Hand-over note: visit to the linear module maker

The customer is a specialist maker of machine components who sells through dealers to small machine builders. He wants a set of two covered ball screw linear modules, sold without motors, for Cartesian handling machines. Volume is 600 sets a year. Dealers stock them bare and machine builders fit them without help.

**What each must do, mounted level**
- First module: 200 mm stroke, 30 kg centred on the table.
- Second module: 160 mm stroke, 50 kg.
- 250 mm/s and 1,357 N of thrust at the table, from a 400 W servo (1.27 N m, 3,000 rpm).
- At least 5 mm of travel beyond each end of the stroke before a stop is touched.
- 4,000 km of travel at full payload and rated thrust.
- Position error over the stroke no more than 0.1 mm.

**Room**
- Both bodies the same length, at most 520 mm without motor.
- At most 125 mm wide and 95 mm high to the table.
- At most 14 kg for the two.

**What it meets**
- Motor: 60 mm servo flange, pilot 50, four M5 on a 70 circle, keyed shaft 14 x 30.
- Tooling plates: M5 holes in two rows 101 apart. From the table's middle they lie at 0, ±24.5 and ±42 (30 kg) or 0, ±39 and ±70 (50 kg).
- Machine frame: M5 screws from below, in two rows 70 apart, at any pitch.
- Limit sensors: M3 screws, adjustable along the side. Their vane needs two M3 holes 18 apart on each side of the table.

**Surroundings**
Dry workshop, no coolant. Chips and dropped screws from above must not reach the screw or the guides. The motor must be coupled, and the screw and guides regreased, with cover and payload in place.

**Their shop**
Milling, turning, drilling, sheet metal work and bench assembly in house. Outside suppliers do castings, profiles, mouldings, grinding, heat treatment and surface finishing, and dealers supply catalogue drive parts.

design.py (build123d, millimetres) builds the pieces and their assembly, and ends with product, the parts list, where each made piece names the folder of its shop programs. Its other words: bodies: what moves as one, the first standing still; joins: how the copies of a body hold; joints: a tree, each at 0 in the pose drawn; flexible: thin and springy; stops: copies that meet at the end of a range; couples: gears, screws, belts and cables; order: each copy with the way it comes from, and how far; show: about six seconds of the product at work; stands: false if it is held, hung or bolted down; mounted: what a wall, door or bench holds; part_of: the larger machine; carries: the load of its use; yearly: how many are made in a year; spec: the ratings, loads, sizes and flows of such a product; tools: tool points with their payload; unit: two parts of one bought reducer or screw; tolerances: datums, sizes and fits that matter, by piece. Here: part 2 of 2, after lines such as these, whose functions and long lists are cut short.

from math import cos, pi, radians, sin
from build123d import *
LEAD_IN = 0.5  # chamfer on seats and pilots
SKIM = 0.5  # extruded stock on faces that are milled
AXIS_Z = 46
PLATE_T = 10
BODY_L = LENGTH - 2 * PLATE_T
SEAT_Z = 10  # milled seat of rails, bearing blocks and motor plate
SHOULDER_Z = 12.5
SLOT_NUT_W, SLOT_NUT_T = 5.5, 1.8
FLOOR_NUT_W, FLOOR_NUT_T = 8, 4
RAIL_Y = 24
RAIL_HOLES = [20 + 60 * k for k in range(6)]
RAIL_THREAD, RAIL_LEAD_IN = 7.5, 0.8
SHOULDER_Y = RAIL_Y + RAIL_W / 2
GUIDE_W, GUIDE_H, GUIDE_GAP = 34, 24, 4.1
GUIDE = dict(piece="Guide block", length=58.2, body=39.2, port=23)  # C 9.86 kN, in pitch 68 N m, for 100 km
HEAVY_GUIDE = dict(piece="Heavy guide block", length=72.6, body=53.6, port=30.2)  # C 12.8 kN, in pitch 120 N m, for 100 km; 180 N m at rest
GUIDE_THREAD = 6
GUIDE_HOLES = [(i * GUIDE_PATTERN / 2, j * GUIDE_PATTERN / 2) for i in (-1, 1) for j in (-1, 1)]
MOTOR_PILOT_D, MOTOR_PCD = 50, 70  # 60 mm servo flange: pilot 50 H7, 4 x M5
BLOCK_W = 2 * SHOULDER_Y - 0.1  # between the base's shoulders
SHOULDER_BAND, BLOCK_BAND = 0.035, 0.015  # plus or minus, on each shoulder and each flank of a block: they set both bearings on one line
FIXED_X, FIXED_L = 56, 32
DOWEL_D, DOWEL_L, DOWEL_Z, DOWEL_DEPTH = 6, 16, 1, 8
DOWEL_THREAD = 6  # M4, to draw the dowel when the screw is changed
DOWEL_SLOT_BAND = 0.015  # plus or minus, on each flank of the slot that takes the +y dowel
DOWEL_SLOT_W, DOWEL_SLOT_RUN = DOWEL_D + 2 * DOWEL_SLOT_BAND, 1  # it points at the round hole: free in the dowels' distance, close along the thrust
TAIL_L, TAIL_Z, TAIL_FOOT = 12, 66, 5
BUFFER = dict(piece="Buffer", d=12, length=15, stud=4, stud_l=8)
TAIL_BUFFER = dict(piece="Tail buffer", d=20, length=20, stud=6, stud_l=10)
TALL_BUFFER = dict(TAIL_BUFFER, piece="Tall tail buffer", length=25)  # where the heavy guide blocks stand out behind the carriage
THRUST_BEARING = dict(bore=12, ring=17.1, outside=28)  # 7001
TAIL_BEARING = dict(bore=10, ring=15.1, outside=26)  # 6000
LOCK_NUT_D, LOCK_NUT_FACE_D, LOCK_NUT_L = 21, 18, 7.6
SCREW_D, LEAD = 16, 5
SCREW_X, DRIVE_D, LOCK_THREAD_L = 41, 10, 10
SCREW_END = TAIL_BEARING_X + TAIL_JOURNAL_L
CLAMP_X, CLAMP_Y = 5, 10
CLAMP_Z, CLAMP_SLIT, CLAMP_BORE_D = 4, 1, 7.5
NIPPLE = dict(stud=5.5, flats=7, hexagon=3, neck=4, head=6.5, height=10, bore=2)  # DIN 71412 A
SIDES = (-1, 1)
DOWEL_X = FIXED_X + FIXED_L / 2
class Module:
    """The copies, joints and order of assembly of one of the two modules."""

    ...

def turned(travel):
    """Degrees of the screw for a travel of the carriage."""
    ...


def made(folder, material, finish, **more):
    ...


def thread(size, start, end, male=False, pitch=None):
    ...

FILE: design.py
def register(x, y, band, sides=SIDES):
    """The faces by which a bearing block stands between the base's shoulders."""
    return [{"at": [x, s * y, SHOULDER_Z - LEAD_IN - SKIM], "place": band} for s in sides]


BOTH = (Module(0), Module(1))
EXTRUSION, PLATE, STEEL = "aluminium 6063-T6", "aluminium 6061-T6", "free-cutting steel 11SMnPb30"
ANODISED, BLACK = "anodised aluminium", "blackened steel"
BALL_SCREW = f"ball screw SFNU1605 C7 x {SCREW_END - SCREW_X:g} with flanged nut (grease port in the seating face), ends machined"
COUPLING = "jaw coupling D30 L42, M4 clamping hubs, bores 14 and 10"
# The pair's faces are ground to its preload, which it takes up when the cap clamps the outer rings and the lock nut the inner rings.
THRUST = "angular contact ball bearing 7001A 2RS DF P5 (12 x 28 x 8, 30 deg), matched face-to-face pair with light preload"
RATED_TORQUE = 1.27  # N m at the coupling, from the 400 W servo that the flange takes
EFFICIENCY = 0.85  # of ball screw, bearings, guides and wipers together
RATED_THRUST = round(2000 * pi * RATED_TORQUE * EFFICIENCY / LEAD)
POSITIONING_CYCLE = [(1, 1.2), (0, 1.6), (0.5, 1), (1, 1)]  # share of the stroke, seconds

product = {
    "name": "Ball screw linear modules, short and long carriage",
    "yearly": 600,
    # The modules are sold bare: servo motor, amplifier, limit sensors and their cables belong to the machine that they go into.
    "part_of": "Cartesian robot with 60 mm servo motors",
    "pieces": {
        "Base": made("base", EXTRUSION, ANODISED),
        "Cover": made("cover", EXTRUSION, ANODISED),
        "Short carriage": made("short_carriage", EXTRUSION, ANODISED),
        "Long carriage": made("long_carriage", EXTRUSION, ANODISED),
        "Motor plate": made("motor_plate", PLATE, ANODISED),
        "Tail plate": made("tail_plate", PLATE, ANODISED),
        "Fixed block": made("fixed_block", PLATE, ANODISED),
        "Tail block": made("tail_block", PLATE, ANODISED),
        "Bearing cap": made("bearing_cap", STEEL, BLACK),
        "Collar": made("collar", STEEL, BLACK),
        "Rail": {"bought": "linear guide rail R1607 size 15 x 340, tapped M5 from below", "material": "hardened steel", "finish": "steel", "grams": 475,
                 "threads": [thread(5, (x, 0, 0), (x, 0, RAIL_THREAD)) for x in RAIL_HOLES]},
        # At rated thrust on the table and full payload, the short carriage's two heavy blocks last 4700 km.
        **{guide["piece"]: {"bought": f"linear guide ball block {number} size 15, class P, greased from above", "material": "hardened steel", "finish": "steel", "grams": grams,
                            "threads": [thread(4, (x, y, GUIDE_H), (x, y, GUIDE_H - GUIDE_THREAD)) for x, y in GUIDE_HOLES]}
           for guide, number, grams in ((GUIDE, "R1622", 150), (HEAVY_GUIDE, "R1623", 200))},
        "Ball screw": {"bought": BALL_SCREW, "material": "hardened steel", "finish": "steel", "grams": 540,
                       "threads": [thread(THRUST_BEARING["bore"], (FIXED_X, 0, 0), (FIXED_X + LOCK_THREAD_L, 0, 0), male=True, pitch=1)]},
        "Ball nut": {"bought": BALL_SCREW, "material": "hardened steel", "finish": "steel", "grams": 210},
        "Thrust bearing inner ring": {"bought": THRUST, "material": "bearing steel 100Cr6", "finish": "steel", "grams": 7},
        "Thrust bearing outer ring": {"bought": THRUST, "material": "bearing steel 100Cr6", "finish": "steel", "grams": 15},
        "Tail bearing inner ring": {"bought": "BEARING 6000"},
        "Tail bearing outer ring": {"bought": "BEARING 6000"},
        "Lock nut": {"bought": "self-locking slotted nut GUK M12x1", "material": "steel", "finish": "zinc steel", "grams": 11,
                     "threads": [thread(THRUST_BEARING["bore"], (0, 0, 0), (0, 0, -LOCK_NUT_L), pitch=1)]},
        "Circlip": {"bought": "circlip DIN 471 10 x 1", "material": "spring steel", "finish": BLACK, "grams": 0.4, "flexible": True},
        **{hub: {"bought": COUPLING, "material": "aluminium", "finish": "aluminium", "grams": grams,
                 "threads": [thread(4, (CLAMP_X, CLAMP_Y, -CLAMP_SLIT / 2), (CLAMP_X, CLAMP_Y, -9))]}
           for hub, grams in (("Coupling input hub", 25), ("Coupling output hub", 28))},
        "Coupling spider": {"bought": COUPLING, "material": "TPU", "finish": "red plastic", "grams": 4},
        **{b["piece"]: {"bought": f"polyurethane buffer 95 Shore A, {b['d']} x {b['length']} with M{b['stud']} stud", "material": "TPU", "finish": "black rubber", "grams": grams,
                        "threads": [thread(b["stud"], (0, 0, 0), (0, 0, -b["stud_l"]), male=True)]}
           for b, grams in ((BUFFER, 3), (TAIL_BUFFER, 12), (TALL_BUFFER, 14))},
        "Grease nipple": {"bought": "grease nipple DIN 71412 A, M5", "material": "steel", "finish": "zinc steel", "grams": 2.5,
                          "threads": [thread(5, (0, 0, 0), (0, 0, -NIPPLE["stud"]), male=True)]},
        "Duct plug": {"bought": "ISO4026 M3x3"},
        "Gallery plug": {"bought": "ISO4026 M5x6"},
        "Flange O-ring": {"bought": "ORING 4x1", "material": "rubber NBR"},
        "Guide O-ring": {"bought": "ORING 4x1", "material": "rubber NBR"},
        "Slot nut": {"bought": "square nut DIN 562 M3", "material": "steel", "finish": "zinc steel", "grams": 0.3,
                     "threads": [thread(3, (0, 0, 0), (0, 0, SLOT_NUT_T))]},
        "Mounting nut": {"bought": "square nut DIN 557 M5", "material": "steel", "finish": "zinc steel", "grams": 1.4,
                         "threads": [thread(5, (0, 0, 0), (0, 0, FLOOR_NUT_T))]},
        "Dowel": {"bought": "pull dowel pin DIN 7979 D, 6 m6 x 16", "material": "hardened steel", "finish": "steel", "grams": 2.8,
                  "threads": [thread(4, (0, 0, 0), (0, 0, DOWEL_THREAD))]},
        "Clamp screw": {"bought": "ISO4762 M4x12", "finish": BLACK},
        "Rail screw": {"bought": "ISO4762 M5x10", "finish": BLACK},
        "Base screw": {"bought": "ISO4762 M5x16", "finish": BLACK},
        "Inner guide screw": {"bought": "ISO4762 M4x8", "finish": BLACK},
        "Outer guide screw": {"bought": "ISO4762 M4x10", "finish": BLACK},
        "Flange screw": {"bought": "ISO4762 M5x20", "finish": BLACK},
        "Cap screw": {"bought": "ISO10642 M3x12", "finish": BLACK},
        "Cover screw": {"bought": "ISO4762 M4x12", "finish": BLACK},
        "Front screw": {"bought": "ISO4762 M4x16", "finish": "zinc steel"},
        "Tail screw": {"bought": "ISO4762 M4x16", "finish": BLACK},
    },
    "bodies": {"frame": [m.one("Base") for m in BOTH], **{name: copies for m in BOTH for name, copies in m.bodies().items()}},
    "joins": [join for m in BOTH for join in m.joins()],
    "joints": [joint for m in BOTH for joint in m.joints()],
    "stops": [stop for m in BOTH for stop in m.stops()],
    "couples": [{"follows": m.slide, "drive": m.screw, "ratio": LEAD / 360, "between": m.all("Ball nut", "Ball screw"), "unit": True} for m in BOTH],
    # No "drives", since no motor is fitted: the buyer's servo turns the input hub, at 3000 rpm for 250 mm/s, and holds the slide, which runs back without it
    "tools": [{"on": m.carriage, "at": m.table, "payload_kg": m.sizes["payload"]} for m in BOTH],
    "carries": [{"on": [m.carriage], "newtons": 10 * m.sizes["payload"]} for m in BOTH],
    "order": [step for m in BOTH for step in m.order()],
    "show": [*[{"move": {m.screw: turned(m.in_stroke(share)) for m in BOTH}, "seconds": seconds} for share, seconds in POSITIONING_CYCLE],
             {"move": {m.screw: 0 for m in BOTH}, "seconds": 1.2}],
    "tolerances": {
        "Base": {"features": register(DOWEL_X - PLATE_T, SHOULDER_Y, SHOULDER_BAND) + register(BODY_L - TAIL_L / 2, SHOULDER_Y, SHOULDER_BAND, sides=[1])},
        "Fixed block": {"datums": [[FIXED_L / 2, 0, SEAT_Z], [FIXED_L / 2, THRUST_BEARING["outside"] / 2, AXIS_Z],
                                   [DOWEL_X - FIXED_X, DOWEL_D / 2 - RAIL_Y, SEAT_Z + DOWEL_DEPTH / 2]],
                        "features": register(FIXED_L / 2, BLOCK_W / 2, BLOCK_BAND) + [
                            {"at": [DOWEL_X - FIXED_X + s * DOWEL_SLOT_W / 2, RAIL_Y, SEAT_Z + DOWEL_DEPTH / 2], "place": DOWEL_SLOT_BAND} for s in SIDES]},
        "Tail block": {"datums": [[TAIL_L / 2, 0, SEAT_Z], [TAIL_L / 2, TAIL_BEARING["outside"] / 2, AXIS_Z], [TAIL_L, 0, SHOULDER_Z]],
                       "features": register(TAIL_L / 2, BLOCK_W / 2, BLOCK_BAND)}},
    "stands": False,
    "mounted": [m.one("Base") for m in BOTH],
    "spec": {"grams": 12300,
             "mates": [[m.one("Motor plate"), f"PCD {MOTOR_PCD}"] for m in BOTH],
             "work": [{"drive": m.screw, "by": "motor", "out": m.slide, "travel": m.sizes["stroke"], "newtons": RATED_THRUST, "rated": 1000 * RATED_TORQUE} for m in BOTH],
             "loads": [{"on": m.carriage, "newtons": RATED_THRUST, "way": way, "at": m.table} for m in BOTH for way in (m.to_motor, m.to_tail)]},
}
